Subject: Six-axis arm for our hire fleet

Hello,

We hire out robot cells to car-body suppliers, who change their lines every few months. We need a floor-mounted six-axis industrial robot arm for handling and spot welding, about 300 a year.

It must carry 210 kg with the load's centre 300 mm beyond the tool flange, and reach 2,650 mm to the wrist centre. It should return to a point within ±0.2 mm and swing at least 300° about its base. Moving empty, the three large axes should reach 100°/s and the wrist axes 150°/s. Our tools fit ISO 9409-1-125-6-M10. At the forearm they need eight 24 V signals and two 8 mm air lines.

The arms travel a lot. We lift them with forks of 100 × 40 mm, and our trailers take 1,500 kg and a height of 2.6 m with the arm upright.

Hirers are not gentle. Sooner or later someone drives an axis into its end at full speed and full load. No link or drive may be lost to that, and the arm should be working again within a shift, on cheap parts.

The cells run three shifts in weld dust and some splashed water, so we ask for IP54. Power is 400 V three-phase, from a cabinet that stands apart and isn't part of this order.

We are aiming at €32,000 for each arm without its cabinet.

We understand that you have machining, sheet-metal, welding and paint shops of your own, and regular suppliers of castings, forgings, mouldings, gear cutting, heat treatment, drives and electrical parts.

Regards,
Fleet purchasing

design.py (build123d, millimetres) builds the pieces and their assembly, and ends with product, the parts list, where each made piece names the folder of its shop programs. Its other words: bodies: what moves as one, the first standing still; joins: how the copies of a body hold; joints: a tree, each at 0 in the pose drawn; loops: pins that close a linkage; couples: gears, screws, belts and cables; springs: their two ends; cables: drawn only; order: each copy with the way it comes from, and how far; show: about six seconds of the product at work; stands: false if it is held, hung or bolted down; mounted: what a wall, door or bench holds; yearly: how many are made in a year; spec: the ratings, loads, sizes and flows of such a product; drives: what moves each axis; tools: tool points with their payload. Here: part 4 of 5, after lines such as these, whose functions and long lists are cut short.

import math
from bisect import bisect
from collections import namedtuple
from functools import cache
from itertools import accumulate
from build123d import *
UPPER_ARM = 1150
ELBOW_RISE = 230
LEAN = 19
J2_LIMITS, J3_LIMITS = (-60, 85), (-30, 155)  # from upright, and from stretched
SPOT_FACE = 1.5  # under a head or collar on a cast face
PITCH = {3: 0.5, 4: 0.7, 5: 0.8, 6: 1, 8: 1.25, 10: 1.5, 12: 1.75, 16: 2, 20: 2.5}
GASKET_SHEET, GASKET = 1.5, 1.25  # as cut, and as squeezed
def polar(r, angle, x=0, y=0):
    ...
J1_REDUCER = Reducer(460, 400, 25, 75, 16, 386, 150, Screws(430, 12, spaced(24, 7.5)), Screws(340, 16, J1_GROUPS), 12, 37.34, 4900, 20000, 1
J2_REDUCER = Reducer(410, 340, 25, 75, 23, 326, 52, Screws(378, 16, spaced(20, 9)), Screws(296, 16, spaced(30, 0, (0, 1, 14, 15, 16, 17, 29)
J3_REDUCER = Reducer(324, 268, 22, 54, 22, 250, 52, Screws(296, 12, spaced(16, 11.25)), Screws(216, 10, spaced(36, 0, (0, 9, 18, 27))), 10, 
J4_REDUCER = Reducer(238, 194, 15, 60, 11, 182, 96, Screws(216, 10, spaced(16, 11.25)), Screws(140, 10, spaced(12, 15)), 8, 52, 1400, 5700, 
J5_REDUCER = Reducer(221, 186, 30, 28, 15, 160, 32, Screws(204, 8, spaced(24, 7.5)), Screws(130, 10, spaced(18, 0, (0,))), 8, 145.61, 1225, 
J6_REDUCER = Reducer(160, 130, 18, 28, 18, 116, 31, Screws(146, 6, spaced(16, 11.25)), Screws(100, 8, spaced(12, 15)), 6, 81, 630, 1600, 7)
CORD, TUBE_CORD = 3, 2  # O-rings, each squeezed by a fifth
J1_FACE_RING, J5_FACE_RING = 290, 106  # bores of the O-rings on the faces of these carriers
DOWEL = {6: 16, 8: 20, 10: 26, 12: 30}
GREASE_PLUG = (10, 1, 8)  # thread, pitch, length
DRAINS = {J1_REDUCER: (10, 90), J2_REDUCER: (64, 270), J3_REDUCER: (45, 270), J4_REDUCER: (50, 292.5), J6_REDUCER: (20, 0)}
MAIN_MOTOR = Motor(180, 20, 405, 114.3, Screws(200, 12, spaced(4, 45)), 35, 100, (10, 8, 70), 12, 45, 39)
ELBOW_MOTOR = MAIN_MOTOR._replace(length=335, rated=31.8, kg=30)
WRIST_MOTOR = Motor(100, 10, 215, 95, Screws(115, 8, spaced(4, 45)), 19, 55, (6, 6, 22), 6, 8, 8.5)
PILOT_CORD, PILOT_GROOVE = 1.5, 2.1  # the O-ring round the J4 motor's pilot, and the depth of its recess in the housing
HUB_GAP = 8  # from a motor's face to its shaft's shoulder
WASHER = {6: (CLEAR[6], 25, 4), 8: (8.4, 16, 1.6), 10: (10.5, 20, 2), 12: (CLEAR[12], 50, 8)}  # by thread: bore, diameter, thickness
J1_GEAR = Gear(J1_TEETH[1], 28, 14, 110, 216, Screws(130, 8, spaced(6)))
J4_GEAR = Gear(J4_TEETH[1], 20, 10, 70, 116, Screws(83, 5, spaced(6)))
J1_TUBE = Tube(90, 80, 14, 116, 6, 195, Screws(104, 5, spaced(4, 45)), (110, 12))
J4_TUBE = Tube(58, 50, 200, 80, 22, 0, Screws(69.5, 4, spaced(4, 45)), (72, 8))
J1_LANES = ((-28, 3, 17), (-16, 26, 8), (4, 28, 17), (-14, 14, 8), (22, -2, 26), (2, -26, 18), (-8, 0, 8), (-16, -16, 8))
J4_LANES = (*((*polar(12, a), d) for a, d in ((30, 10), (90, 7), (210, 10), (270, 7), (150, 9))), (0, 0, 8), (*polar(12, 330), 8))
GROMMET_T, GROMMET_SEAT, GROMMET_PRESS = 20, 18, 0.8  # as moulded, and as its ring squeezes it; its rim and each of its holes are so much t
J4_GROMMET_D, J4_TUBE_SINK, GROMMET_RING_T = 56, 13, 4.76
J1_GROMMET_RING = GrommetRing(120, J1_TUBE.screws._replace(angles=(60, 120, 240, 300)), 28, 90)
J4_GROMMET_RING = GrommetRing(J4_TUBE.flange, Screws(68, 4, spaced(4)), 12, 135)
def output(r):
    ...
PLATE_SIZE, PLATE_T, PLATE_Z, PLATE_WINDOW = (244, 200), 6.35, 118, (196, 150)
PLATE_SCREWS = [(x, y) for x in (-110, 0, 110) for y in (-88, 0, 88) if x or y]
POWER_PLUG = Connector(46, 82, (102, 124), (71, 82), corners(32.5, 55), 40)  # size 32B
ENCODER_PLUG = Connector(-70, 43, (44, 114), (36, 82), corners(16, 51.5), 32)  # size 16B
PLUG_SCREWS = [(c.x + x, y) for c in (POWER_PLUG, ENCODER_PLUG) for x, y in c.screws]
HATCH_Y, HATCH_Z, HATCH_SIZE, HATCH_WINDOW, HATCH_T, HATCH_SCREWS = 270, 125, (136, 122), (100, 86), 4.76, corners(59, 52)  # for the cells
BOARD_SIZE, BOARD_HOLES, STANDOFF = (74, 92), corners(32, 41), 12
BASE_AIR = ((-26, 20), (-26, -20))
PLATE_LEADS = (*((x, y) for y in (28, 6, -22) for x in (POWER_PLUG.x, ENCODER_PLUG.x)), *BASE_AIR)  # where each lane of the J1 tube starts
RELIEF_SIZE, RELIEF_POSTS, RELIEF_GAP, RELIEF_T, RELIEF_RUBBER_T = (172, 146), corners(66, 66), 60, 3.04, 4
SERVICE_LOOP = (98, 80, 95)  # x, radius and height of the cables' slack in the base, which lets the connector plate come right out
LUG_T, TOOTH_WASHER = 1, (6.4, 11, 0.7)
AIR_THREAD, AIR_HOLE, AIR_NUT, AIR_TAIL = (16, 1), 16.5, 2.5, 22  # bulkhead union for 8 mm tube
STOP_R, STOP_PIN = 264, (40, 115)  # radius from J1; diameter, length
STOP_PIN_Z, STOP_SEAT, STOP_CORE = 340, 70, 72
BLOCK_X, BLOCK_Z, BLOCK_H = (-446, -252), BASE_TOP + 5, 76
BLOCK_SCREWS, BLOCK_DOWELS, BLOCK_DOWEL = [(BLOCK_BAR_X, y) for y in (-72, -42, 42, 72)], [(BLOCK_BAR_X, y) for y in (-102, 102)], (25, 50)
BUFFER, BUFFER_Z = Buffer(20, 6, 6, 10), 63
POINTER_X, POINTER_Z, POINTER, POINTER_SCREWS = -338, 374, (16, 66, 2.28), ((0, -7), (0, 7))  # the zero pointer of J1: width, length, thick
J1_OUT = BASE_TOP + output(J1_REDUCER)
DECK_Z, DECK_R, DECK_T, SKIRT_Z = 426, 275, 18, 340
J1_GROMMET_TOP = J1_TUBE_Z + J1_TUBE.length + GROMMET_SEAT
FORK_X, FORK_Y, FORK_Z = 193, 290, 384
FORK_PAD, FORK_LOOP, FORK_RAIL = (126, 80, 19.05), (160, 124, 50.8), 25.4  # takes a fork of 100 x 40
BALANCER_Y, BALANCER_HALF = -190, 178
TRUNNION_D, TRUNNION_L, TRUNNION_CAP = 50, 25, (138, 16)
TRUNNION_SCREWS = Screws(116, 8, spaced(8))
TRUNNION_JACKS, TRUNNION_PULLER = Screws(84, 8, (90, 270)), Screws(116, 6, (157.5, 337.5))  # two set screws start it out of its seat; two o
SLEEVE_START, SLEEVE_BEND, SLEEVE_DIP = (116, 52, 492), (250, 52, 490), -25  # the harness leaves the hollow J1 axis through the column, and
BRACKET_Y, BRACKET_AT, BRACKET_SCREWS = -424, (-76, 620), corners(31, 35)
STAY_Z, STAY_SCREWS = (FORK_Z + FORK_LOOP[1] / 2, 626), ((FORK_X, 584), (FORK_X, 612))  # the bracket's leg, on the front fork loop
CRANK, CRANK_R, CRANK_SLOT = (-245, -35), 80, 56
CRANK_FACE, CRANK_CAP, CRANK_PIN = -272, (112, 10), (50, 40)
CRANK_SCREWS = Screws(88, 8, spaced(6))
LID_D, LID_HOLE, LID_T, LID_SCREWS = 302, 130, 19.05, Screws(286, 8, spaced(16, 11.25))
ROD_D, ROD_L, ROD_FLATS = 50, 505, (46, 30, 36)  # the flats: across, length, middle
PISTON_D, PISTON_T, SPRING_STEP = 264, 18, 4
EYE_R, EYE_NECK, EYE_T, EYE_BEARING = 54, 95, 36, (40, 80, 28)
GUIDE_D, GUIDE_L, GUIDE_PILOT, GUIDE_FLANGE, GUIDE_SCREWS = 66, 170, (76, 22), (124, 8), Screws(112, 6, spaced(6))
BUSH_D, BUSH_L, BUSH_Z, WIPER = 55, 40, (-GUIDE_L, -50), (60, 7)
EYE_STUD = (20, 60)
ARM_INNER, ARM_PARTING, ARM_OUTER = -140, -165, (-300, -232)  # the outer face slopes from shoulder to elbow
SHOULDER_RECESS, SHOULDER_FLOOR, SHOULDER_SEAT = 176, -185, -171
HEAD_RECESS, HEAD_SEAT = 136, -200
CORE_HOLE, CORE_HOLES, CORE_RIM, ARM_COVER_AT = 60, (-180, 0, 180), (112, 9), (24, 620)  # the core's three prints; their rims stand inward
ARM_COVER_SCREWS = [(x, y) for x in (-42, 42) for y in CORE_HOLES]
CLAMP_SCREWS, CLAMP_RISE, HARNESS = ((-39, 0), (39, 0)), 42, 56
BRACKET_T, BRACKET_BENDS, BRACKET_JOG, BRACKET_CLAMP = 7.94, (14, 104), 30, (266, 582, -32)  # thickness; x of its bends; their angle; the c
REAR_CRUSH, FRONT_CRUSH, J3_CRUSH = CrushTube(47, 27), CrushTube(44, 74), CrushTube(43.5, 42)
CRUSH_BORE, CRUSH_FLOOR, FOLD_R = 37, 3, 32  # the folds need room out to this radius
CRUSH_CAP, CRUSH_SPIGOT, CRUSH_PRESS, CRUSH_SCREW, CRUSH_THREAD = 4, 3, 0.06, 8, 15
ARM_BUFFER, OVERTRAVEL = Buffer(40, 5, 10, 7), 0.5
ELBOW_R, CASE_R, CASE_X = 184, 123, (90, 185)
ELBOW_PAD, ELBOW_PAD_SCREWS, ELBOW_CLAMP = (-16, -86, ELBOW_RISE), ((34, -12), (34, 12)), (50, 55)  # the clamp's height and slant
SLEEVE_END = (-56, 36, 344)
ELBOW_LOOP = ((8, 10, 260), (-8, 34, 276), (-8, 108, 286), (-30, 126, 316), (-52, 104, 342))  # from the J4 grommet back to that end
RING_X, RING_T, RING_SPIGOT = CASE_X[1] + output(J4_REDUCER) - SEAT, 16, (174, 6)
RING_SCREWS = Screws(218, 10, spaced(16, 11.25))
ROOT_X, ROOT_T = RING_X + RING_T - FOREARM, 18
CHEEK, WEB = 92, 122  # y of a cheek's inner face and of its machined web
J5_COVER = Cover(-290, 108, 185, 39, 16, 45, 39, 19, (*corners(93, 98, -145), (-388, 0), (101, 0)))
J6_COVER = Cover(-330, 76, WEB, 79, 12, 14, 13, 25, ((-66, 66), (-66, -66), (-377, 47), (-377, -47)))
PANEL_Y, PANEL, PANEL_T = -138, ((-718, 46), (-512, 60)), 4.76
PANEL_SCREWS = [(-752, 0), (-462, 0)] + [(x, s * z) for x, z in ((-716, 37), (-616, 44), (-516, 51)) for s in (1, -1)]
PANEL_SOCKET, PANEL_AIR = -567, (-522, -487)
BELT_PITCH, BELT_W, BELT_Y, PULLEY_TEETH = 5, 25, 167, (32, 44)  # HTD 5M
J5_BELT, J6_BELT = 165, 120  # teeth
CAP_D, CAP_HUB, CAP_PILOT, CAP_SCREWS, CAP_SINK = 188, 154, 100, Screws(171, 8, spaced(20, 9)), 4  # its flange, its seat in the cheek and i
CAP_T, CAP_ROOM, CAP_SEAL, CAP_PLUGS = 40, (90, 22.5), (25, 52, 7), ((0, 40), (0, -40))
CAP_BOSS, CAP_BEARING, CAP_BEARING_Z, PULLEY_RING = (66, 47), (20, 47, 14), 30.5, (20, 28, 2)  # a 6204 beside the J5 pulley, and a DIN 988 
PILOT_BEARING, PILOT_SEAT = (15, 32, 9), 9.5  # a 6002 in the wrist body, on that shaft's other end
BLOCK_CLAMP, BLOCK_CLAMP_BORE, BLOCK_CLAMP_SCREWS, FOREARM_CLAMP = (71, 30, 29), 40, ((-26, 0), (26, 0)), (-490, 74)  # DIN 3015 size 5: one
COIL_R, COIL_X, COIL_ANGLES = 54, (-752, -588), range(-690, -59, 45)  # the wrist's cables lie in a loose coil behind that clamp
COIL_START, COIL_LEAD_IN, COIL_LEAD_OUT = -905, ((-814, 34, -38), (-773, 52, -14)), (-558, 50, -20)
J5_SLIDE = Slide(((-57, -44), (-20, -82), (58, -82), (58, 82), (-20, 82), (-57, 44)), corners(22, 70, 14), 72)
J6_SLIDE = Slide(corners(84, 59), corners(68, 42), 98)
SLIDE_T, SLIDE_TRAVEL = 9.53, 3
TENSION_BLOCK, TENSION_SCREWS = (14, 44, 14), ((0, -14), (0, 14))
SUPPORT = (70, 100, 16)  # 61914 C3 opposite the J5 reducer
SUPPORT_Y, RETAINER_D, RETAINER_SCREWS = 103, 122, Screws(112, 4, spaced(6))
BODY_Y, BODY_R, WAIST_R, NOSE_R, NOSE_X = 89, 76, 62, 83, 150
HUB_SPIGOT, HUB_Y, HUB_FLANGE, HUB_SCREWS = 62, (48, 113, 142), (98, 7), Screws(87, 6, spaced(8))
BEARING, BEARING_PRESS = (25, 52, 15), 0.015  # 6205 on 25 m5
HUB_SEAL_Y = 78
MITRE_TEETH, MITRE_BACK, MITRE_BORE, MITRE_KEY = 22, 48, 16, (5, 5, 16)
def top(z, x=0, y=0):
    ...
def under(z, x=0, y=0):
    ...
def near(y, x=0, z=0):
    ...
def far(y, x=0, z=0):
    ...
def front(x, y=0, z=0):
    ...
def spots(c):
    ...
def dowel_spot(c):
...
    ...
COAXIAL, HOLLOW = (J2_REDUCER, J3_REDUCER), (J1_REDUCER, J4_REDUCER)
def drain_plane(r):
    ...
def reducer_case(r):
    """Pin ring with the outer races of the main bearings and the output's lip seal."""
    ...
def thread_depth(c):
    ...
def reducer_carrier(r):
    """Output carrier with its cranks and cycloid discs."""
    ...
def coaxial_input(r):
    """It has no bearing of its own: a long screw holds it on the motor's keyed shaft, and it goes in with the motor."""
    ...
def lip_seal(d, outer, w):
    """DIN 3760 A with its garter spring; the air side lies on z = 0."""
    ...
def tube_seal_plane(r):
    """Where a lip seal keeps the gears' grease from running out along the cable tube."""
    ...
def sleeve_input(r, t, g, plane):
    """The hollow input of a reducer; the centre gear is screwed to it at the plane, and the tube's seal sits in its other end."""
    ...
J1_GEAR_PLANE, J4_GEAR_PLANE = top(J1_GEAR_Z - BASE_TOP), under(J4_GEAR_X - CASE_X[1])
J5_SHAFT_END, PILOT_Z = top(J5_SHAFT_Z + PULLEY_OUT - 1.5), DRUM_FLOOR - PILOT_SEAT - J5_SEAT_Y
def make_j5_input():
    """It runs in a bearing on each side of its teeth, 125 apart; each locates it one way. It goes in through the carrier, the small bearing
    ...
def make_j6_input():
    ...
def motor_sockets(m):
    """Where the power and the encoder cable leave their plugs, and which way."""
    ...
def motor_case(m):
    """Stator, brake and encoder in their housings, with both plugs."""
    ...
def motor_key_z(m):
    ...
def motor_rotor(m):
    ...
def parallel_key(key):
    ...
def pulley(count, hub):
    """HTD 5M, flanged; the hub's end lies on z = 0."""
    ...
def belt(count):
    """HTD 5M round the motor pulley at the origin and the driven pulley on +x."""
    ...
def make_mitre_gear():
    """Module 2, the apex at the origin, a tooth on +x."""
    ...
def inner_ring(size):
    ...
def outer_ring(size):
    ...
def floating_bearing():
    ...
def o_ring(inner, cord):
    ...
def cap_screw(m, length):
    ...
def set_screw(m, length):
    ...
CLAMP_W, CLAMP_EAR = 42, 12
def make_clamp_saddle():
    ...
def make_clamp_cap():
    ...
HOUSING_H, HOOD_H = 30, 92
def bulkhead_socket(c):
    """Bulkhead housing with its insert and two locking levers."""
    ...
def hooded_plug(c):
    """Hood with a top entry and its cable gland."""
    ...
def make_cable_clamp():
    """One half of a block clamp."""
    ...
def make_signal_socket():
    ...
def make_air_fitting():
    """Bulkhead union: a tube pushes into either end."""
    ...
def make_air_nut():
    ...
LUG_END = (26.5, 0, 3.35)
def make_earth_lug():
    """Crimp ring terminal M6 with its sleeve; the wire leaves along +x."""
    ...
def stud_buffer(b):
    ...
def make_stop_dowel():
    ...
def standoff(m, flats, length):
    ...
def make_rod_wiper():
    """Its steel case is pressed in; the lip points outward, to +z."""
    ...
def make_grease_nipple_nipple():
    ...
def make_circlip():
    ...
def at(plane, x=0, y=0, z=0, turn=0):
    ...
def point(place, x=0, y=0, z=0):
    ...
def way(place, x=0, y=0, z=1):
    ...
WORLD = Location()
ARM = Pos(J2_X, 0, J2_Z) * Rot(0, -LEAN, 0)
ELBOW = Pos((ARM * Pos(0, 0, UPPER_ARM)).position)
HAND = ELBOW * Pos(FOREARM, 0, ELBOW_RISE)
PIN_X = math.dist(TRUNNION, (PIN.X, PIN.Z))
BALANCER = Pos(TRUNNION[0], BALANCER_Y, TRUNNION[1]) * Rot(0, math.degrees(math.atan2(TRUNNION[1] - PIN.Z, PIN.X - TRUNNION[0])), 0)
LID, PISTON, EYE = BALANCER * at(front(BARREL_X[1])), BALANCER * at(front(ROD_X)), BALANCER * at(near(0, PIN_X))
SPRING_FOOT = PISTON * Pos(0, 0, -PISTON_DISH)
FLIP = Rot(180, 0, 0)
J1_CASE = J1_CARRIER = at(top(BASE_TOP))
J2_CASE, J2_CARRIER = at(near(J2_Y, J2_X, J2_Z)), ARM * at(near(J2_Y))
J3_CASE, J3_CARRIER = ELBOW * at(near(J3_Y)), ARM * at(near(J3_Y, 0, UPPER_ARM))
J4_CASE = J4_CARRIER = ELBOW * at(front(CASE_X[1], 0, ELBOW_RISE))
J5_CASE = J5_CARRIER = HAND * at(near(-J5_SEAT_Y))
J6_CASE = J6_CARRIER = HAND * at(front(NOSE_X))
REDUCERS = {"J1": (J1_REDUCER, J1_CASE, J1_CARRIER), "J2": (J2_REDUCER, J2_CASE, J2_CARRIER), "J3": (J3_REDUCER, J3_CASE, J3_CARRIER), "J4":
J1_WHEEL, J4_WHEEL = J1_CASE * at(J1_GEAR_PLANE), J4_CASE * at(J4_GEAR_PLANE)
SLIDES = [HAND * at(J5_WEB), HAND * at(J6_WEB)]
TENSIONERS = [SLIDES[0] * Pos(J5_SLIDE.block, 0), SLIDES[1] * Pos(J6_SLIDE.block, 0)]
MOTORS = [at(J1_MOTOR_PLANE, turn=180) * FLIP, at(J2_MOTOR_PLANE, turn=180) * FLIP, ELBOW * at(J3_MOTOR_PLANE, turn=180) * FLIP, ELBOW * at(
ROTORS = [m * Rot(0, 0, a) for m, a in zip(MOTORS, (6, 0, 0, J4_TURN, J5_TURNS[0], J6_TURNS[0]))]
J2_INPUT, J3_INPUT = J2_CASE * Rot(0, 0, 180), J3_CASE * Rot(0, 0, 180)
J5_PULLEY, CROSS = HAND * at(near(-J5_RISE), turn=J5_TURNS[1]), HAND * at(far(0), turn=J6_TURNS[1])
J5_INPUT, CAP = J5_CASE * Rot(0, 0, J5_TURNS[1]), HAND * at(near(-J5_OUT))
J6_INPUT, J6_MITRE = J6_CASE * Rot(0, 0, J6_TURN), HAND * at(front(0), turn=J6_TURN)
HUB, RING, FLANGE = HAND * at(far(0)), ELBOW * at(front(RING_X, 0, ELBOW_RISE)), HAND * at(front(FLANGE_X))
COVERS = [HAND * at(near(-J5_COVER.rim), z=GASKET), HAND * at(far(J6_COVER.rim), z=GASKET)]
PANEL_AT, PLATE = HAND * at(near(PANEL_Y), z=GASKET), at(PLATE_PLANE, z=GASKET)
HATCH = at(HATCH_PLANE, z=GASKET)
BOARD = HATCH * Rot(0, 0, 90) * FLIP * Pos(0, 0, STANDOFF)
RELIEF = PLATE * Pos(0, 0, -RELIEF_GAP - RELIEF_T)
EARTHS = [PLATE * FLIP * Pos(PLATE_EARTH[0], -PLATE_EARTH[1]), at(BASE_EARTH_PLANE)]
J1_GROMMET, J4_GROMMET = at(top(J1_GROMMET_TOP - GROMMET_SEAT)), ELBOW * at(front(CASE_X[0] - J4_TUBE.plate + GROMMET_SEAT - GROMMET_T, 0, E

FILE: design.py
J1_TUBE_HEAD, J4_TUBE_HEAD, CABLE_CLAMP = at(top(J1_GROMMET_TOP)), ELBOW * at(J4_TUBE_PLANE, z=J4_TUBE.plate), HAND * at(FOREARM_CLAMP_PLANE)
CLAMP_INSERT = HAND * at(front(FOREARM_CLAMP[0] - BLOCK_CLAMP[1] / 2, FOREARM_CLAMP[1] - BLOCK_CLAMP[2]))
CRUSH_TUBES = [*(ARM * at(p) for p in DOG_STOPS), ELBOW * at(NECK_STOP)]
CRUSH_CAPS = [p * Pos(0, 0, crush_length(t)) for p, t in zip(CRUSH_TUBES, (REAR_CRUSH, FRONT_CRUSH, J3_CRUSH, J3_CRUSH))]
BLOCK, STOP = Pos(0, 0, BLOCK_Z), at(under(STOP_PIN_Z + STOP_SEAT, STOP_R))
BRACKET, ANGLE = at(near(BRACKET_Y)), ELBOW * Pos(ELBOW_PAD)
STAY = BRACKET * Pos(0, 0, -BRACKET_DROP - BRACKET_T)
ARM_COVER, CRANK_AT = ARM * at(far(ARM_INNER, *ARM_COVER_AT)), ARM * at(near(CRANK_FACE, *CRANK))
CLAMPS = [BRACKET * at(BRACKET_CLAMP_PLANE), *(ARM * at(p) for p in ARM_CLAMP_PLANES), ANGLE * at(ELBOW_CLAMP_PLANE)]
FORKS = [at(p) for p in FORK_PLANES]
PLUGS = [at(top(DECK_Z), *p) for p in J1_PLUGS] + [at(J2_MOTOR_PLANE, *p) for p in BELL_PLUGS] + [ELBOW * at(J3_MOTOR_PLANE, *p) for p in BELL_PLUGS] + [ELBOW * at(J4_TUBE_PLANE, *p, -3) for p in J4_PLUGS] + [HAND * at(p) for p in J6_PLUGS]
PLUGS += [*(CAP * Pos(*p, CAP_T) for p in CAP_PLUGS), *(case * at(drain_plane(r)) for r, case, _ in REDUCERS.values() if r in DRAINS)]
SHAFT_ENDS = [ROTORS[3] * Pos(0, 0, HUB_GAP + hub_length(WRIST_MOTOR)), *(r * Pos(0, 0, PULLEY_OUT - WEB) for r in ROTORS[4:]), J5_PULLEY * Pos(0, 0, PULLEY_OUT), CROSS * Pos(0, 0, PULLEY_OUT)]
J1_SHAFT_END = ROTORS[0] * Pos(0, 0, HUB_GAP + hub_length(MAIN_MOTOR))


def on(place, places, z=0):
    return [place * Pos(x, y, z) for x, y in places]


SLIDE_SPOTS = on(SLIDES[0], J5_SLIDE.screws, SLIDE_T) + on(SLIDES[1], J6_SLIDE.screws, SLIDE_T)
FOREARM_SPOTS = on(RING, spots(RING_SCREWS), RING_T + ROOT_T)
AIR_PORTS = on(PANEL_AT, [(x, 0) for x in PANEL_AIR], PANEL_T) + on(PLATE, BASE_AIR, PLATE_T)
AIR_NUTS = [p * FLIP for p in on(PANEL_AT, [(x, 0) for x in PANEL_AIR]) + on(PLATE, BASE_AIR)]


def case_screws(axis):
    r, case, _ = REDUCERS[axis]
    return on(case, spots(r.case), r.flange)


# ISO 4762, class 12.9: thread, length, and where each head bears. All but the earth screws go in with threadlocker;
# those in or on aluminium are tightened as class 8.8, and those on rubber, plastic or the board by hand.
SCREWS = {
    "J1 case screw": (12, 100, case_screws("J1")),
    "J1 carrier screw": (16, 120, on(WORLD, spots(J1_REDUCER.out), DECK_Z - SPOT_FACE)),
    "J1 gear screw": (8, 30, on(J1_WHEEL, spots(J1_GEAR.screws), J1_GEAR.web)),
    "J1 tube screw": (5, 16, on(at(J1_TUBE_PLANE), spots(J1_TUBE.screws), J1_TUBE.plate)),
    "J1 grommet screw": (5, 12, on(J1_TUBE_HEAD, spots(J1_GROMMET_RING.screws), GROMMET_RING_T)),
    "Pointer screw": (4, 8, on(at(POINTER_PLANE), POINTER_SCREWS, POINTER[2])),
    "J1 pinion screw": (12, 35, [J1_SHAFT_END * Pos(0, 0, WASHER[12][2])]),
    "J2 input screw": (12, 100, [J2_INPUT * Pos(0, 0, J2_REDUCER.flange - MAIN_MOTOR.tip)]),
    "J3 input screw": (12, 75, [J3_INPUT * Pos(0, 0, J3_REDUCER.flange - MAIN_MOTOR.tip)]),
    "Main motor screw": (12, 40, [p for m in MOTORS[:3] for p in on(m * FLIP, spots(MAIN_MOTOR.screws), MAIN_MOTOR.plate)]),
    "Stop block screw": (16, 80, on(BLOCK, BLOCK_SCREWS, BLOCK_H - BLOCK_SINK)),
    "Stop pin screw": (12, 120, [STOP * Pos(0, 0, STOP_PIN[1] - 13)]),
    "Plate screw": (6, 16, on(PLATE, PLATE_SCREWS, PLATE_T)),
    "Hatch screw": (6, 16, on(HATCH, HATCH_SCREWS, HATCH_T)),
    "Socket screw": (4, 10, on(PLATE, PLUG_SCREWS, PLATE_T + 5)),
    "Earth screw": (6, 8, [p * Pos(0, 0, TOOTH_WASHER[2] + LUG_T) for p in EARTHS]),
    "Relief screw": (4, 10, [p * FLIP for p in on(RELIEF, RELIEF_POSTS)]),
    "Board screw": (3, 6, on(BOARD, BOARD_HOLES, BOARD_T)),
    "Fork screw": (16, 45, [p for f in FORKS for p in on(f, FORK_HOLES, FORK_PAD[2])]),
    "J2 case screw": (16, 100, case_screws("J2")),
    "Shoulder screw": (16, 65, on(ARM * at(near(SHOULDER_SEAT)), spots(J2_REDUCER.out))),
    "Trunnion screw": (8, 25, [p for e in EAR_PLANES for p in on(at(e), spots(TRUNNION_SCREWS), TRUNNION_CAP[1] / 2)]),
    "Lid screw": (8, 35, on(LID, spots(LID_SCREWS), LID_T)),
    "Guide screw": (6, 20, on(LID, spots(GUIDE_SCREWS), GUIDE_FLANGE[1])),
    "Piston screw": (20, 50, [PISTON * FLIP * Pos(0, 0, PISTON_T)]),
    "Crank screw": (8, 25, on(CRANK_AT, spots(CRANK_SCREWS), CRANK_CAP[1])),
    "Arm cover screw": (5, 10, on(ARM_COVER, ARM_COVER_SCREWS, ARM_COVER_T)),
    "Crush tube screw, thread lock": (CRUSH_SCREW, 16, [p * Pos(0, 0, CRUSH_FLOOR) for p in CRUSH_TUBES]),
    "Bracket screw": (10, 25, on(at(near(BRACKET_Y, *BRACKET_AT)), BRACKET_SCREWS, BRACKET_T)),
    "Stay screw": (8, 16, [p * FLIP for p in on(STAY, STAY_SCREWS)]),
    "Clamp screw": (6, 60, [p for c in CLAMPS for p in on(c, CLAMP_SCREWS, CLAMP_RISE + CLAMP_EAR)]),
    "J3 case screw": (12, 75, case_screws("J3")),
    "Elbow screw": (10, 85, on(ARM * at(near(HEAD_SEAT, 0, UPPER_ARM)), spots(J3_REDUCER.out))),
    "Elbow bracket screw": (8, 20, on(ANGLE, ELBOW_PAD_SCREWS, BRACKET_T)),
    "J4 case screw": (10, 75, case_screws("J4")),
    "J4 gear screw": (5, 20, on(J4_WHEEL, spots(J4_GEAR.screws), J4_GEAR.web)),
    "J4 tube screw": (4, 16, on(J4_TUBE_HEAD, spots(J4_TUBE.screws), -J4_TUBE_SINK)),
    "J4 grommet screw": (4, 12, on(J4_TUBE_HEAD, spots(J4_GROMMET_RING.screws), GROMMET_RING_T)),
    "J4 motor screw": (8, 25, on(MOTORS[3] * FLIP, spots(WRIST_MOTOR.screws), WRIST_MOTOR.plate)),
    "Ring screw": (10, 35, on(RING, spots(J4_REDUCER.out), RING_T + RING_SPIGOT[1])),
    "Forearm screw": (10, 35, [p * Pos(0, 0, WASHER[10][2]) for p in FOREARM_SPOTS]),
    "Cable clamp screw": (6, 70, on(CABLE_CLAMP, BLOCK_CLAMP_SCREWS, 2 * BLOCK_CLAMP[2])),
    "Wrist motor screw": (8, 20, [p for m in SLIDES for p in on(m * FLIP, spots(WRIST_MOTOR.screws), WRIST_MOTOR.plate)]),
    "Slide screw": (8, 25, [p * Pos(0, 0, WASHER[8][2]) for p in SLIDE_SPOTS]),
    "Tension block screw": (5, 22, [p for t in TENSIONERS for p in on(t, TENSION_SCREWS, TENSION_BLOCK[2])]),
    "Shaft end screw": (6, 16, [p * Pos(0, 0, WASHER[6][2]) for p in SHAFT_ENDS]),
    "J5 case screw": (8, 40, case_screws("J5")),
    "J5 carrier screw": (10, 55, on(CAP, spots(J5_REDUCER.out), CAP_T - CAP_SINK)),
    "J5 cap screw": (8, 25, on(CAP, spots(CAP_SCREWS), CAP_T)),
    "Hub screw": (6, 20, on(HUB, spots(HUB_SCREWS), BODY_Y + HUB_FLANGE[1])),
    "Retainer screw": (4, 16, on(HUB, spots(RETAINER_SCREWS), WEB + RETAINER_T)),
    "J6 case screw": (6, 40, case_screws("J6")),
    "Flange screw": (8, 25, on(FLANGE, spots(J6_REDUCER.out), FLANGE_T - 9)),
    "Cover screw": (5, 25, on(COVERS[0], J5_COVER.screws, COVER_SEAT) + on(COVERS[1], J6_COVER.screws, COVER_SEAT)),
    "Panel screw": (4, 16, on(PANEL_AT, PANEL_SCREWS, PANEL_T)),
    "Signal socket screw": (3, 8, on(PANEL_AT, SOCKET_SCREWS, PANEL_T + 3)),
}


def copies(part, places):
    return [place * part for place in places]


def screws(name):
    m, length, places = SCREWS[name]
    return copies(cap_screw(m, length), places)


def case_ring(axis):
    r, case, _ = REDUCERS[axis]
    return case * Pos(0, 0, seal_z(r)) * o_ring(r.spigot - 1.6 * CORD, CORD)


def dowels(axis, *more):
    """One clocks the carrier in its link, and one the case in its housing."""
    r, case, carrier = REDUCERS[axis]
    places = *on(carrier, dowel_spot(r.out), output(r)), *on(case * FLIP, dowel_spot(r.case)), *more
    return copies(ring_of(0, r.dowel, 0, DOWEL[r.dowel]), [p * Pos(0, 0, -DOWEL[r.dowel] / 2) for p in places])


def keyed(place, d, z):
    return place * key_plane(d, z).location


if __name__ == "__main__":
    assembly = Compound(children=[
        WORLD * make_base(),  # Base-1
        at(PLATE_PLANE) * make_connector_gasket(),  # Connector gasket-1
        PLATE * make_connector_plate(),  # Connector plate-1
        PLATE * Pos(POWER_PLUG.x, 0, PLATE_T) * bulkhead_socket(POWER_PLUG),  # Base socket-1
        PLATE * Pos(POWER_PLUG.x, 0, PLATE_T + HOUSING_H) * hooded_plug(POWER_PLUG),  # Base plug-1
        PLATE * Pos(ENCODER_PLUG.x, 0, PLATE_T) * bulkhead_socket(ENCODER_PLUG),  # Encoder socket-1
        PLATE * Pos(ENCODER_PLUG.x, 0, PLATE_T + HOUSING_H) * hooded_plug(ENCODER_PLUG),  # Encoder plug-1
        at(HATCH_PLANE) * make_hatch_gasket(),  # Hatch gasket-1
        HATCH * make_battery_hatch(),  # Battery hatch-1
        *copies(standoff(3, 5.5, STANDOFF), on(BOARD, BOARD_HOLES, -STANDOFF)),  # Standoff
        *copies(standoff(4, 7, RELIEF_GAP), [p * FLIP for p in on(PLATE, RELIEF_POSTS)]),  # Relief post
        RELIEF * make_relief_plate(),  # Relief plate-1
        *copies(make_relief_rubber(), [RELIEF * Pos(0, 0, z) for z in (-RELIEF_RUBBER_T, RELIEF_T)]),  # Relief rubber
        *copies(ring_of(*TOOTH_WASHER[:2], 0, TOOTH_WASHER[2]), EARTHS),  # Earth washer
        *copies(make_earth_lug(), [p * Pos(0, 0, TOOTH_WASHER[2]) for p in EARTHS]),  # Earth lug
        BOARD * make_battery_board(),  # Battery board-1
        BLOCK * make_stop_block(),  # Stop block-1
        *copies(make_stop_dowel(), on(BLOCK, BLOCK_DOWELS)),  # Stop dowel
        *copies(stud_buffer(BUFFER), [BLOCK * at(p) for p in BUFFER_PLANES]),  # Buffer
        J1_CASE * reducer_case(J1_REDUCER),  # J1 reducer case-1
        J1_CARRIER * reducer_carrier(J1_REDUCER),  # J1 reducer carrier-1
        J1_CASE * sleeve_input(J1_REDUCER, J1_TUBE, J1_GEAR, J1_GEAR_PLANE),  # J1 reducer input-1
        J1_WHEEL * make_j1_centre_gear(),  # J1 centre gear-1
        ROTORS[0] * Pos(0, 0, HUB_GAP) * make_j1_pinion(),  # J1 pinion-1
        J1_SHAFT_END * make_pinion_washer(),  # Pinion washer-1
        at(J1_TUBE_PLANE) * make_j1_cable_tube(),  # J1 cable tube-1
        at(J1_TUBE_PLANE, z=TUBE_SEAL_Z) * o_ring(J1_TUBE.d - 1.6 * TUBE_CORD, TUBE_CORD),  # J1 tube O-ring-1
        J1_CASE * at(tube_seal_plane(J1_REDUCER)) * lip_seal(J1_TUBE.d, *J1_TUBE.seal),  # J1 tube seal-1
        J1_GROMMET * make_j1_grommet(),  # J1 grommet-1
        J1_TUBE_HEAD * make_j1_grommet_ring(),  # J1 grommet ring-1
        at(J1_TUBE_PLANE, z=J1_TUBE.tail) * make_j1_tube_bush(),  # J1 tube bush-1
        at(top(J1_OUT - 0.3 * CORD)) * o_ring(J1_FACE_RING, CORD),  # J1 face O-ring-1
        WORLD * make_turntable(),  # Turntable-1
        STOP * make_stop_pin(),  # Stop pin-1
        at(POINTER_PLANE) * make_zero_pointer(),  # Zero pointer-1
        *copies(make_fork_pad(), [f * Pos(x, 0) for f in FORKS for x in (-FORK_X, FORK_X)]),  # Fork pad
        *copies(make_fork_loop(), [f * Pos(x + FORK_LOOP[2] / 2, 0, FORK_PAD[2]) * Rot(0, -90, 0) for f in FORKS for x in (-FORK_X, FORK_X)]),  # Fork loop
        *copies(make_fork_rail(), [f * Pos(0, s * (FORK_LOOP[1] - FORK_RAIL) / 2, FORK_PAD[2] + FORK_LOOP[0] - FORK_RAIL / 2) for f in FORKS for s in (1, -1)]),  # Fork rail
        *copies(motor_case(MAIN_MOTOR), MOTORS[:2]),  # Main motor
        *copies(motor_rotor(MAIN_MOTOR), ROTORS[:2]),  # Main motor rotor
        MOTORS[2] * motor_case(ELBOW_MOTOR),  # Elbow motor-1
        ROTORS[2] * motor_rotor(ELBOW_MOTOR),  # Elbow motor rotor-1
        *copies(parallel_key(MAIN_MOTOR.key), [keyed(r, MAIN_MOTOR.shaft, motor_key_z(MAIN_MOTOR)) for r in ROTORS[:3]]),  # Main key
        *copies(o_ring(MAIN_MOTOR.pilot + 2.7, TUBE_CORD), [m * Pos(0, 0, -0.3 * TUBE_CORD) for m in MOTORS[:3]]),  # Main motor O-ring
        J2_CASE * reducer_case(J2_REDUCER),  # J2 reducer case-1
        J2_CARRIER * reducer_carrier(J2_REDUCER),  # J2 reducer carrier-1
        J2_INPUT * coaxial_input(J2_REDUCER),  # J2 reducer input-1
        BALANCER * make_balancer_barrel(),  # Balancer barrel-1
        *copies(ring_of(TRUNNION_D, TRUNNION_D + 5, -TRUNNION_L, 0), [BALANCER * at(p) for p in BARREL_SIDES]),  # Trunnion bush
        *copies(make_trunnion(), [at(p) for p in EAR_PLANES]),  # Trunnion
        *copies(set_screw(TRUNNION_JACKS.m, 12), [p for e in EAR_PLANES for p in on(at(e), spots(TRUNNION_JACKS), TRUNNION_CAP[1])]),  # Jack screw
        LID * make_balancer_lid(),  # Balancer lid-1
        LID * make_spring_seat(),  # Spring seat-1
        LID * make_rod_guide(),  # Rod guide-1
        *copies(ring_of(ROD_D, BUSH_D, 0, BUSH_L), [LID * Pos(0, 0, z) for z in BUSH_Z]),  # Rod bush
        LID * Pos(0, 0, LID_T - WIPER[1]) * make_rod_wiper(),  # Rod wiper-1
        LID * at(NIPPLE_PLANE) * make_grease_nipple_nipple(),  # Grease nipple-1

        PISTON * make_piston(),  # Piston-1
        PISTON * make_balancer_rod(),  # Balancer rod-1
        SPRING_FOOT * make_outer_spring(),  # Outer spring-1
        SPRING_FOOT * Pos(0, 0, SPRING_STEP) * make_middle_spring(),  # Middle spring-1
        SPRING_FOOT * Pos(0, 0, 2 * SPRING_STEP) * make_inner_spring(),  # Inner spring-1
        PISTON * Pos(0, 0, ROD_L + EYE_STUD[1] / 2) * ring_of(0, EYE_STUD[0], -EYE_STUD[1], 0),  # Eye stud-1
        EYE * make_rod_eye(),  # Rod eye-1
        EYE * Pos(0, 0, -EYE_BEARING[2] / 2) * outer_ring(EYE_BEARING),  # Eye bearing outer ring-1
        EYE * Pos(0, 0, -EYE_BEARING[2] / 2) * inner_ring(EYE_BEARING),  # Eye bearing inner ring-1
        ARM * at(SPACER_SEAT) * make_eye_spacer(),  # Eye spacer-1
        CRANK_AT * make_crank_pin(),  # Crank pin-1
        ARM * make_upper_arm(),  # Upper arm-1
        ARM_COVER * make_arm_cover(),  # Arm cover-1
        CRUSH_TUBES[0] * make_j2_rear_crush_tube(),  # J2 rear crush tube-1
        CRUSH_TUBES[1] * make_j2_front_crush_tube(),  # J2 front crush tube-1
        *copies(make_j3_crush_tube(), CRUSH_TUBES[2:]),  # J3 crush tube
        *copies(make_crush_cap(), CRUSH_CAPS),  # Crush cap
        *copies(stud_buffer(ARM_BUFFER), [p * Pos(0, 0, CRUSH_CAP) for p in CRUSH_CAPS]),  # Arm buffer
        BRACKET * make_harness_bracket(),  # Harness bracket-1
        STAY * make_bracket_stay(),  # Bracket stay-1
        ANGLE * make_elbow_bracket(),  # Elbow bracket-1
        *copies(make_clamp_saddle(), CLAMPS),  # Clamp saddle
        *copies(make_clamp_cap(), [c * Pos(0, 0, CLAMP_RISE) for c in CLAMPS]),  # Clamp cap
        ELBOW * make_elbow_housing(),  # Elbow housing-1
        J3_CASE * reducer_case(J3_REDUCER),  # J3 reducer case-1
        J3_CARRIER * reducer_carrier(J3_REDUCER),  # J3 reducer carrier-1
        J3_INPUT * coaxial_input(J3_REDUCER),  # J3 reducer input-1
        J4_CASE * reducer_case(J4_REDUCER),  # J4 reducer case-1
        J4_CARRIER * reducer_carrier(J4_REDUCER),  # J4 reducer carrier-1
        J4_CASE * sleeve_input(J4_REDUCER, J4_TUBE, J4_GEAR, J4_GEAR_PLANE),  # J4 reducer input-1
        J4_WHEEL * make_j4_centre_gear(),  # J4 centre gear-1
        ROTORS[3] * Pos(0, 0, HUB_GAP) * make_j4_pinion(),  # J4 pinion-1
        ELBOW * at(J4_TUBE_PLANE) * make_j4_cable_tube(),  # J4 cable tube-1
        ELBOW * at(J4_TUBE_PLANE, z=TUBE_SEAL_Z) * o_ring(J4_TUBE.d - 1.6 * TUBE_CORD, TUBE_CORD),  # J4 tube O-ring-1
        J4_CASE * at(tube_seal_plane(J4_REDUCER)) * lip_seal(J4_TUBE.d, *J4_TUBE.seal),  # J4 tube seal-1
        J4_GROMMET * make_j4_grommet(),  # J4 grommet-1
        J4_TUBE_HEAD * make_grommet_ring(),  # Grommet ring-1
        ELBOW * at(J4_TUBE_PLANE, z=-J4_TUBE.length) * FLIP * make_j4_tube_bush(),  # J4 tube bush-1
        MOTORS[3] * Pos(0, 0, PILOT_GROOVE / 2) * o_ring(WRIST_MOTOR.pilot, PILOT_CORD),  # J4 motor O-ring-1
        RING * make_j4_ring(),  # J4 ring-1
        HAND * make_forearm(),  # Forearm-1
        *copies(ring_of(*WASHER[10][:2], 0, WASHER[10][2]), FOREARM_SPOTS),  # Forearm washer
        CLAMP_INSERT * make_clamp_insert(),  # Clamp insert-1
        *copies(make_cable_clamp(), [CABLE_CLAMP, CABLE_CLAMP * Pos(0, 0, 2 * BLOCK_CLAMP[2]) * FLIP]),  # Cable clamp
        *copies(motor_case(WRIST_MOTOR), MOTORS[3:]),  # Wrist motor
        *copies(motor_rotor(WRIST_MOTOR), ROTORS[3:]),  # Wrist motor rotor
        *copies(parallel_key(WRIST_MOTOR.key), [*(keyed(r, WRIST_MOTOR.shaft, motor_key_z(WRIST_MOTOR)) for r in ROTORS[3:]), *(keyed(p, WRIST_MOTOR.shaft, PULLEY_KEY_Y) for p in (J5_PULLEY, CROSS))]),  # Wrist key
        *copies(make_shaft_washer(), SHAFT_ENDS),  # Shaft washer
        SLIDES[0] * make_j5_motor_plate(),  # J5 motor plate-1
        SLIDES[1] * make_j6_motor_plate(),  # J6 motor plate-1
        *copies(ring_of(*WASHER[8][:2], 0, WASHER[8][2]), SLIDE_SPOTS),  # Slide washer
        *copies(make_tension_block(), TENSIONERS),  # Tension block
        *copies(set_screw(5, 25), [t * at(TENSION_PLANE, z=4) for t in TENSIONERS]),  # Tension screw
        *copies(pulley(PULLEY_TEETH[0], PULLEY_IN + PULLEY_HUB - WEB - HUB_GAP), [r * Pos(0, 0, HUB_GAP) for r in ROTORS[4:]]),  # Motor pulley
        *copies(pulley(PULLEY_TEETH[1], PULLEY_HUB), [p * Pos(0, 0, PULLEY_IN) for p in (J5_PULLEY, CROSS)]),  # Driven pulley
        SLIDES[0] * Pos(0, 0, BELT_Y - WEB) * belt(J5_BELT),  # J5 belt-1
        SLIDES[1] * Pos(0, 0, BELT_Y - WEB) * belt(J6_BELT),  # J6 belt-1
        COVERS[0] * Pos(0, 0, -GASKET) * make_j5_cover_gasket(),  # J5 cover gasket-1
        COVERS[1] * Pos(0, 0, -GASKET) * make_j6_cover_gasket(),  # J6 cover gasket-1
        COVERS[0] * make_j5_belt_cover(),  # J5 belt cover-1
        COVERS[1] * make_j6_belt_cover(),  # J6 belt cover-1
        PANEL_AT * Pos(0, 0, -GASKET) * make_panel_gasket(),  # Panel gasket-1
        PANEL_AT * make_service_panel(),  # Service panel-1
        PANEL_AT * Pos(PANEL_SOCKET, 0, PANEL_T) * make_signal_socket(),  # Signal socket-1
        *copies(make_air_fitting(), AIR_PORTS),  # Air fitting
        *copies(make_air_nut(), AIR_NUTS),  # Air nut
        J5_CASE * reducer_case(J5_REDUCER),  # J5 reducer case-1
        J5_CARRIER * reducer_carrier(J5_REDUCER),  # J5 reducer carrier-1
        J5_INPUT * make_j5_input(),  # J5 reducer input-1
        CAP * make_j5_reducer_cap(),  # J5 reducer cap-1
        CAP * at(under(CAP_ROOM[1] + CAP_SEAL[2])) * lip_seal(*CAP_SEAL),  # J5 cap seal-1
        CAP * Pos(0, 0, CAP_BEARING_Z) * inner_ring(CAP_BEARING),  # Cap bearing inner ring-1
        CAP * Pos(0, 0, CAP_BEARING_Z) * outer_ring(CAP_BEARING),  # Cap bearing outer ring-1
        CAP * Pos(0, 0, CAP_BEARING_Z + CAP_BEARING[2]) * ring_of(*PULLEY_RING[:2], 0, PULLEY_RING[2]),  # Pulley ring-1
        J5_CASE * Pos(0, 0, PILOT_Z) * inner_ring(PILOT_BEARING),  # Pilot bearing inner ring-1
        J5_CASE * Pos(0, 0, PILOT_Z) * outer_ring(PILOT_BEARING),  # Pilot bearing outer ring-1
        CAP * Pos(0, 0, CAP_RING_Z) * o_ring(CAP_HUB - 1.6 * TUBE_CORD, TUBE_CORD),  # J5 cap O-ring-1
        J5_CARRIER * Pos(0, 0, output(J5_REDUCER) - 0.3 * TUBE_CORD) * o_ring(J5_FACE_RING, TUBE_CORD),  # J5 face O-ring-1
        HAND * make_wrist_body(),  # Wrist body-1
        HUB * make_support_hub(),  # Support hub-1
        HUB * Pos(0, 0, HUB_SEAL_Y) * o_ring(HUB_SPIGOT - 1.6 * TUBE_CORD, TUBE_CORD),  # Hub O-ring-1
        HUB * Pos(0, 0, SUPPORT_Y) * floating_bearing()[0],  # Support bearing inner ring-1
        HUB * Pos(0, 0, SUPPORT_Y) * floating_bearing()[1],  # Support bearing outer ring-1
        HUB * make_bearing_retainer(),  # Bearing retainer-1
        CROSS * make_cross_shaft(),  # Cross shaft-1
        *copies(inner_ring(BEARING), [CROSS * Pos(0, 0, HUB_Y[0]), CROSS * Pos(0, 0, HUB_Y[1]), J6_MITRE * Pos(0, 0, MITRE_BACK)]),  # Bearing inner ring
        *copies(outer_ring(BEARING), [CROSS * Pos(0, 0, HUB_Y[0]), CROSS * Pos(0, 0, HUB_Y[1]), J6_MITRE * Pos(0, 0, MITRE_BACK)]),  # Bearing outer ring
        CROSS * Pos(0, 0, CIRCLIP_Y) * make_circlip(),  # Circlip-1
        HUB * at(under(HUB_Y[2])) * lip_seal(*BEARING[:2], 7),  # Shaft seal-1
        *copies(make_mitre_gear(), [CROSS, J6_MITRE]),  # Mitre gear
        *copies(parallel_key(MITRE_KEY), [keyed(p, MITRE_BORE, MITRE_KEY_Z) for p in (CROSS, J6_MITRE)]),  # Mitre key
        *copies(set_screw(5, 6), [keyed(p, 32, MITRE_KEY_Z) for p in (CROSS, J6_MITRE)]),  # Mitre set screw
        J6_CASE * reducer_case(J6_REDUCER),  # J6 reducer case-1
        J6_CARRIER * reducer_carrier(J6_REDUCER),  # J6 reducer carrier-1
        J6_INPUT * make_j6_input(),  # J6 reducer input-1
        FLANGE * make_tool_flange(),  # Tool flange-1
        *copies(set_screw(GREASE_PLUG[0], GREASE_PLUG[2]), [p * Pos(0, 0, 1) for p in PLUGS]),  # Grease plug
        case_ring("J1"),  # J1 O-ring-1
        case_ring("J2"),  # J2 O-ring-1
        case_ring("J3"),  # J3 O-ring-1
        case_ring("J4"),  # J4 O-ring-1
        case_ring("J5"),  # J5 O-ring-1
        case_ring("J6"),  # J6 O-ring-1
        *dowels("J1"),  # J1 dowel
        *dowels("J2"),  # J2 dowel
        *dowels("J3"),  # J3 dowel
        *dowels("J4", *on(RING, dowel_spot(RING_SCREWS), RING_T)),  # J4 dowel
        *dowels("J5", *on(CAP, dowel_spot(CAP_SCREWS), CAP_FLANGE_Z)),  # J5 dowel
        *dowels("J6"),  # J6 dowel
        *screws("J1 case screw"),  # J1 case screw
        *screws("J1 carrier screw"),  # J1 carrier screw
        *screws("J1 gear screw"),  # J1 gear screw
        *screws("J1 tube screw"),  # J1 tube screw
        *screws("J1 grommet screw"),  # J1 grommet screw
        *screws("Pointer screw"),  # Pointer screw
        *screws("J1 pinion screw"),  # J1 pinion screw
        *screws("J2 input screw"),  # J2 input screw
        *screws("J3 input screw"),  # J3 input screw
        *screws("Main motor screw"),  # Main motor screw
        *screws("Stop block screw"),  # Stop block screw
        *screws("Stop pin screw"),  # Stop pin screw
        *screws("Plate screw"),  # Plate screw
        *screws("Hatch screw"),  # Hatch screw
        *screws("Socket screw"),  # Socket screw
        *screws("Earth screw"),  # Earth screw
        *screws("Relief screw"),  # Relief screw
        *screws("Board screw"),  # Board screw
        *screws("Fork screw"),  # Fork screw
        *screws("J2 case screw"),  # J2 case screw
        *screws("Shoulder screw"),  # Shoulder screw
        *screws("Trunnion screw"),  # Trunnion screw
        *screws("Lid screw"),  # Lid screw
        *screws("Guide screw"),  # Guide screw
        *screws("Piston screw"),  # Piston screw
        *screws("Crank screw"),  # Crank screw
        *screws("Arm cover screw"),  # Arm cover screw
        *screws("Crush tube screw, thread lock"),  # Crush tube screw, thread lock
        *screws("Bracket screw"),  # Bracket screw
        *screws("Stay screw"),  # Stay screw
        *screws("Clamp screw"),  # Clamp screw
        *screws("J3 case screw"),  # J3 case screw
        *screws("Elbow screw"),  # Elbow screw
        *screws("Elbow bracket screw"),  # Elbow bracket screw
        *screws("J4 case screw"),  # J4 case screw
        *screws("J4 gear screw"),  # J4 gear screw
        *screws("J4 tube screw"),  # J4 tube screw
        *screws("J4 grommet screw"),  # J4 grommet screw
        *screws("J4 motor screw"),  # J4 motor screw
        *screws("Ring screw"),  # Ring screw
        *screws("Forearm screw"),  # Forearm screw
        *screws("Cable clamp screw"),  # Cable clamp screw
        *screws("Wrist motor screw"),  # Wrist motor screw
        *screws("Slide screw"),  # Slide screw
        *screws("Tension block screw"),  # Tension block screw
        *screws("Shaft end screw"),  # Shaft end screw
        *screws("J5 case screw"),  # J5 case screw
        *screws("J5 carrier screw"),  # J5 carrier screw
        *screws("J5 cap screw"),  # J5 cap screw
        *screws("Hub screw"),  # Hub screw
        *screws("Retainer screw"),  # Retainer screw
        *screws("J6 case screw"),  # J6 case screw
        *screws("Flange screw"),  # Flange screw
        *screws("Cover screw"),  # Cover screw
        *screws("Panel screw"),  # Panel screw
        *screws("Signal socket screw"),  # Signal socket screw
    ])


# ================================================================ the product
BLUE, BLACK, GREY = "#2f8ff5 paint", "#0d0d0f paint", "#a9a9a4 paint"
POWER_CONNECTOR = "heavy duty connector 32B, modular, 690 V, 10 poles of 70 A, 9 of 40 A, 12 of 10 A and earth, housing with two levers and hood with M40 gland"
ENCODER_CONNECTOR = "heavy duty connector 16B, 250 V, 72 gold crimp poles of 10 A, housing with two levers and hood with M32 gland"
SUPPORT_BEARING = "thin section bearing 61914-2RS C3, {} x {} x {}, radial, 23.8 kN".format(*SUPPORT)


def made(name, material, finish):
    return {name: {"folder": name.lower().replace(" ", "_"), "material": material, "finish": finish}}


def bought(name, sold_as, material, finish, grams=None, threads=(), **more):
    return {name: {"bought": sold_as, "material": material, "finish": finish, **({"grams": round(grams, 1)} if grams else {}), **({"threads": list(threads)} if threads else {}), **more}}


def thread(plane, places, d, depth, male=False, pitch=None):
    return [{"male": male, "d": d, "pitch": pitch or PITCH[d], "from": point(plane.location, x, y), "to": point(plane.location, x, y, -depth)} for x, y in places]


def reducer_unit(axis, finish, input_threads=()):
    r = REDUCERS[axis][0]
    name = f"{'hollow' if r in HOLLOW else 'solid'} cycloidal reducer {r.ratio}:1, {r.rated} N m, {r.d} mm, sealed, with {'crossed roller' if r is J4_REDUCER else 'angular contact'} main bearings for a moment of {r.tilt} N m"
    tapped_holes = thread(top(output(r)), spots(r.out), r.out.m, thread_depth(r.out))
    case_threads = thread(drain_plane(r), [(0, 0)], GREASE_PLUG[0], GREASE_PLUG[2] + 1, pitch=GREASE_PLUG[1]) if r in DRAINS else ()
    return {
        **bought(f"{axis} reducer case", name, "alloy steel 42CrMo4", finish, 320 * r.kg, case_threads),
        **bought(f"{axis} reducer carrier", name, "alloy steel 42CrMo4", finish, (560 if r in HOLLOW else 640) * r.kg, tapped_holes),
        **bought(f"{axis} reducer input", name, "case-hardening steel 16MnCr5", "steel", None, input_threads),
        **bought(f"{axis} O-ring", f"ORING {r.spigot - 1.6 * CORD:g}x{CORD}", "rubber NBR", "black rubber"),
        f"{axis} dowel": {"bought": f"ISO2338 {r.dowel}x{DOWEL[r.dowel]}"},
    }


def motor_unit(name, m, kilowatts, top_rpm, brake):
    sold_as = f"AC servo motor 400 V {kilowatts} kW, {m.rated} N m, {top_rpm} rpm at most, {m.side} flange, with {brake} N m 24 V brake, thermal protector and 17-bit absolute encoder"
    return {
        **bought(name, sold_as, "aluminium 6063-T6", BLACK, 720 * m.kg),
        **bought(f"{name} rotor", sold_as, "steel C45", "steel", 280 * m.kg, thread(top(m.reach), [(0, 0)], m.tip, 2.5 * m.tip)),
    }


def buffer_unit(name, b, grams):
    return bought(name, f"polyurethane buffer {b.d} x {b.height} with one stud M{b.m}", "rubber", "black rubber", grams, thread(top(0), [(0, 0)], b.m, b.stud, True))


def key_name(key):
    return "parallel key DIN6885 A {} x {} x {}".format(*key)


def each(name, first=None, last=None):
    """Copies by number; all of a screw's if none is given."""
    first, last = (1, len(SCREWS[name][2])) if first is None else (first, last or first)
    return [f"{name}-{k}" for k in range(first, last + 1)]


def one(*names):
    return [n if n[-1].isdigit() and "-" in n[-3:] else f"{n}-1" for n in names]


def clamp(k):
    return [f"Clamp saddle-{k}", f"Clamp cap-{k}", *each("Clamp screw", 2 * k - 1, 2 * k)]


def end_stop(k):
    return [[*one("J2 rear crush tube", "J2 front crush tube"), *each("J3 crush tube", 1, 2)][k - 1], f"Crush tube screw, thread lock-{k}", f"Crush cap-{k}", f"Arm buffer-{k}"]


def hinge(name, on, moves, place, axis=(0, 0, 1), **more):
    return {"name": name, "type": "hinge", "on": on, "moves": moves, "at": point(place), "axis": way(place, *axis), **more}


def drive(joint, motor, k, m, ratio, efficiency, speed, **more):
    rated = min(m.rated * ratio * efficiency // 10 * 10, REDUCERS[joint][0].rated)
    return {"joint": joint, "by": [f"{motor}-{k}", f"{motor} rotor-{k}"], "rated": rated, "peak": 2.5 * rated, "speed": speed, "brake": True, **more}


def geared(follows, axis, ratio):
    return {"follows": follows, "drive": axis, "ratio": ratio, "between": one(f"{axis} reducer input", f"{axis} reducer carrier"), "unit": True}


def put(names, place=WORLD, travel=200, side=1):
    """A step of assembly that comes down the z of the place."""
    return {"put": one(*names) if names[0][0] != "@" else names, "from": way(place, 0, 0, side), "travel": travel}


def fasten(name, first=None, last=None, travel=None):
    _, length, places = SCREWS[name]
    return put(each(name, first, last), places[(first or 1) - 1], travel or length + 5)


def stretch(*names):
    return {"put": one(*names), "in_place": "opened"}


def group(name, first, *steps):
    return {"group": name, "steps": [{"put": one(*first)}, *steps]}


def reducer_group(axis, *steps):
    r, case, carrier = REDUCERS[axis]
    parts = [f"{axis} reducer {part}" for part in ("case", "carrier", "input")[: 2 if r in (*COAXIAL, J5_REDUCER) else 3]]
    plug = [put([f"Grease plug-{k}"], PLUGS[k - 1], 20) for k, drained in enumerate(DRAINS, 13) if drained is r]
    dowel = [] if r is J5_REDUCER else [put([f"{axis} dowel"], carrier, 40)]  # that of J5 comes with the cap, so that the wrist slides into the fork
    return group(f"{axis} reducer", parts, stretch(f"{axis} O-ring"), *dowel, put([f"{axis} dowel-2"], case * FLIP, 60), *plug, *steps)


def motor_group(k, motor, copy, key, *steps):
    return group(f"J{k} motor", [f"{motor}-{copy}", f"{motor} rotor-{copy}"], put([key], ROTORS[k - 1] * Rot(0, 90, 0), 30), *steps)


def coaxial_motor(k, motor, copy):
    return motor_group(k, motor, copy, f"Main key-{k}", put([f"Main motor O-ring-{k}"], MOTORS[k - 1], 120), put([f"J{k} reducer input"], MOTORS[k - 1], 120), fasten(f"J{k} input screw"))


def shaft_end(k):
    return put([f"Shaft washer-{k}"], SHAFT_ENDS[k - 1], 20), fasten("Shaft end screw", k)


def wrist_motor(k):
    """Motor, plate and pulley go in as one, and are pushed away from the wrist to tension the belt."""
    slide, n = SLIDES[k - 5], k - 4
    return (
        motor_group(k, "Wrist motor", n + 1, f"Wrist key-{n + 1}", put([f"J{k} motor plate"], slide, 80), fasten("Wrist motor screw", 4 * n - 3, 4 * n), put([f"Motor pulley-{n}"], slide, 70), *shaft_end(n + 1)),
        put([f"@J{k} motor"], slide, 280), put(each("Slide washer", 4 * n - 3, 4 * n), slide, 50), fasten("Slide screw", 4 * n - 3, 4 * n),
        group(f"J{k} tensioner", [f"Tension block-{n}"], put([f"Tension screw-{n}"], slide * at(TENSION_PLANE), 30)), put([f"@J{k} tensioner"], slide, 60), fasten("Tension block screw", 2 * n - 1, 2 * n),
        put([f"Driven pulley-{n}"], slide, 60), *shaft_end(n + 3), {"put": [f"J{k} belt-1"], "in_place": "wound"},
    )


def close_cover(k):
    cover_screws = (1, len(J5_COVER.screws)) if k == 5 else (len(J5_COVER.screws) + 1, len(SCREWS["Cover screw"][2]))
    return put([f"J{k} cover gasket"], COVERS[k - 5], 80), put([f"J{k} belt cover"], COVERS[k - 5], 80), fasten("Cover screw", *cover_screws, travel=100)


def fork_pocket(k, *more):
    f, a, b = FORKS[k - 1], 2 * k - 1, 2 * k
    return (
        group(f"fork pocket {k}", [f"Fork loop-{a}"], put(each("Fork rail", a, b), f, 60), put([f"Fork loop-{b}"], f, 140), put(each("Fork pad", a, b), f, 40, -1), *more),
        put([f"@fork pocket {k}"], f), fasten("Fork screw", 4 * k - 3, 4 * k),
    )


def fit_stop(k):
    return [put([name], CRUSH_TUBES[k - 1], travel) for name, travel in zip(end_stop(k), (20, 100, 20, 20))]


def close_clamp(k):
    return put([f"Clamp saddle-{k}"], CLAMPS[k - 1], 60), put([f"Clamp cap-{k}"], CLAMPS[k - 1], 60), fasten("Clamp screw", 2 * k - 1, 2 * k)


def earth(k):
    return put([f"Earth washer-{k}"], EARTHS[k - 1], 20), put([f"Earth lug-{k}"], EARTHS[k - 1], 20), fasten("Earth screw", k)


def bearing(k):
    return [f"Bearing inner ring-{k}", f"Bearing outer ring-{k}"]


def mitre(k, place):
    radial = place * Rot(0, 90, 0)
    return put([f"Mitre key-{k}"], radial, 30), put([f"Mitre gear-{k}"], place, 50, -1), put([f"Mitre set screw-{k}"], radial, 20)


def cable(d, finish, *stations):
    """Stations are (body, point) or (body, point, direction); without a direction the cable runs smoothly through."""
    points = [Vector(*s[1]) for s in stations]
    through = []
    for k, s in enumerate(stations):
        before, after = points[k] - points[max(k - 1, 0)], points[min(k + 1, len(points) - 1)] - points[k]
        heading = Vector(*s[2]) if len(s) > 2 else sum((v.normalized() for v in (before, after) if v.length), Vector())
        through.append([s[0], [round(v, 1) for v in points[k]], [round(v, 3) for v in heading.normalized()]])
    return {"d": d, "finish": finish, "through": through}


def to_motor(body, k, m, plug):
    spot, heading = motor_sockets(m)[plug]
    return body, point(MOTORS[k - 1], *spot), way(MOTORS[k - 1], *(-v for v in heading))

def up_j1(lane):
    """From the connector plate through the relief, round the service loop in the base, and up the J1 tube."""
    (x, y, _), start, inward, (loop_x, r, z) = J1_LANES[lane], PLATE_LEADS[lane], way(PLATE, 0, 0, -1), SERVICE_LOOP
    slack = [("base", (*polar(r + y, a, loop_x, -r), z + x), (*polar(1, a + 90), 0)) for a in (-90, 0, 90)]
    return ("base", point(PLATE, *start, SOCKET_BACK), inward), ("base", point(RELIEF, *start, -2 * RELIEF_RUBBER_T), inward), *slack, ("base", (x, y, 200), UP), ("turntable", (x, y, J1_GROMMET_TOP + GROMMET_RING_T), UP)


def from_earth(k):
    return "base", point(EARTHS[k - 1] * Pos(0, 0, TOOTH_WASHER[2]), *LUG_END), way(EARTHS[k - 1], 1, 0, 0)


def through_clamp(body, k, side=1):
    return [(body, point(CLAMPS[k - 1], 0, side * y, CLAMP_RISE), way(CLAMPS[k - 1], 0, side, 0)) for y in (-CLAMP_W / 2, CLAMP_W / 2)]


def from_sleeve(x, z):
    return "elbow", point(ELBOW * Pos(SLEEVE_END), x, 0, z), (0, 1, 0)


def swung(lane, old, new):
    """A lane's place in a bundle that is bound with spiral wrap, once the bundle has bent from the old heading to the new."""
    return lane - (old + new) * lane.dot(new) / (1 + old.dot(new))


def headings(middles):
    points = [Vector(*p) for p in middles]
    return [(b, ((b - a).normalized() + (c - b).normalized()).normalized()) for a, b, c in zip(points, points[1:], points[2:])]


def along_j4(lane):
    """From the sleeve's end through the J4 grommet and tube, round the coil, and through the forearm's clamp."""
    y, z, _ = J4_LANES[lane]
    loop, spot, last = [], Vector(0, y, z), -Vector(FORWARD)
    for middle, heading in (*headings([(CASE_X[0] - J4_TUBE.plate, 0, ELBOW_RISE), *ELBOW_LOOP, SLEEVE_END]), (Vector(SLEEVE_END) + (4, 0, -4), Vector(0, -1, 0))):
        spot, last = swung(spot, last, heading), heading
        loop.insert(0, ("elbow", point(ELBOW, *(middle + spot))))
    rise = (COIL_X[1] - COIL_X[0]) / (len(COIL_ANGLES) - 1)
    turns = [(COIL_X[0] + k * rise, *polar(COIL_R, a)) for k, a in enumerate(COIL_ANGLES)]
    middles = (COIL_START, 0, 0), *COIL_LEAD_IN, *turns, COIL_LEAD_OUT, (FOREARM_CLAMP[0], FOREARM_CLAMP[1] - BLOCK_CLAMP[2], 0)
    coil = [("forearm", point(HAND, *(middle + swung(Vector(0, y, z), Vector(FORWARD), heading)))) for middle, heading in headings(middles)]
    gripped = [("elbow", point(J4_GROMMET, y, z, x), FORWARD) for x in (-GROMMET_RING_T, GROMMET_T)]
    held = [("forearm", point(CLAMP_INSERT, y, z, x), FORWARD) for x in (0, BLOCK_CLAMP[1])]
    return (*loop[0], (0, 1, 0)), *loop[1:], *gripped, ("forearm", point(HAND, COIL_START, y, z), FORWARD), *coil, *held


def in_forearm(x, y, z):
    return "forearm", point(HAND, x, y, z)


def back_to_panel(lane, x):
    """Past the clamp, a line turns back to its place x on the service panel."""
    z = 2 * J4_LANES[lane][1]
    return *along_j4(lane), in_forearm(-430, 0, z), in_forearm((x - 430) / 2, -56, z), ("forearm", point(PANEL_AT, x, 0, PANEL_T - AIR_TAIL - 8), (0, -1, 0))


UP, FORWARD, SOCKET_BACK = (0, 0, 1), (1, 0, 0), PLATE_T - 14
J2_RANGE = [a + LEAN for a in J2_LIMITS]
J3_RANGE = [a - 90 - LEAN for a in J3_LIMITS]  # from 40 degrees past stretched, the elbow's clamp would pinch the sleeve against the upper arm's rear edge
STROKES = [((ARM * Rot(0, a, 0) * Pos(CRANK[0], BALANCER_Y, CRANK[1])).position - BALANCER.position).length - PIN_X for a in range(J2_RANGE[0], J2_RANGE[1] + 1)]
POWER, SIGNAL, AIR = "black rubber", "dark grey rubber", "black plastic"


def into_sleeve(y, z):
    return "turntable", (SLEEVE_START[0], SLEEVE_START[1] + y, SLEEVE_START[2] + z), FORWARD


product = {
    "name": "Six-axis industrial robot arm, 210 kg, 2650 mm",
    "yearly": 300,
    "pieces": {
        **made("Base", "ductile iron", BLACK),
        **made("Turntable", "ductile iron", BLUE),
        **made("Upper arm", "ductile iron", BLUE),
        **made("Elbow housing", "ductile iron", BLUE),
        **made("Forearm", "aluminium A356", BLUE),
        **made("Wrist body", "ductile iron", BLUE),
        **made("J5 belt cover", "aluminium A356", BLACK),
        **made("J6 belt cover", "aluminium A356", BLACK),
        **made("Balancer barrel", "aluminium A356", BLACK),
        **made("Balancer lid", "mild steel S235", BLACK),
        **made("Spring seat", "steel C45", "blackened steel"),
        **made("Piston", "steel C45", "blackened steel"),
        **made("Balancer rod", "steel C45", "chrome"),
        **made("Rod guide", "steel C45", "blackened steel"),
        **made("Rod eye", "steel C45", "blackened steel"),
        **made("Eye spacer", "steel C45", "blackened steel"),
        **made("Outer spring", "spring steel", "dark grey paint"),
        **made("Middle spring", "spring steel", "dark grey paint"),
        **made("Inner spring", "spring steel", "dark grey paint"),
        **made("Trunnion", "alloy steel 42CrMo4", BLUE),
        **made("Crank pin", "alloy steel 42CrMo4", BLUE),
        **made("Stop pin", "alloy steel 42CrMo4", BLUE),
        **made("Stop block", "structural steel S355", BLACK),
        **made("Zero pointer", "steel DC01", "zinc steel"),
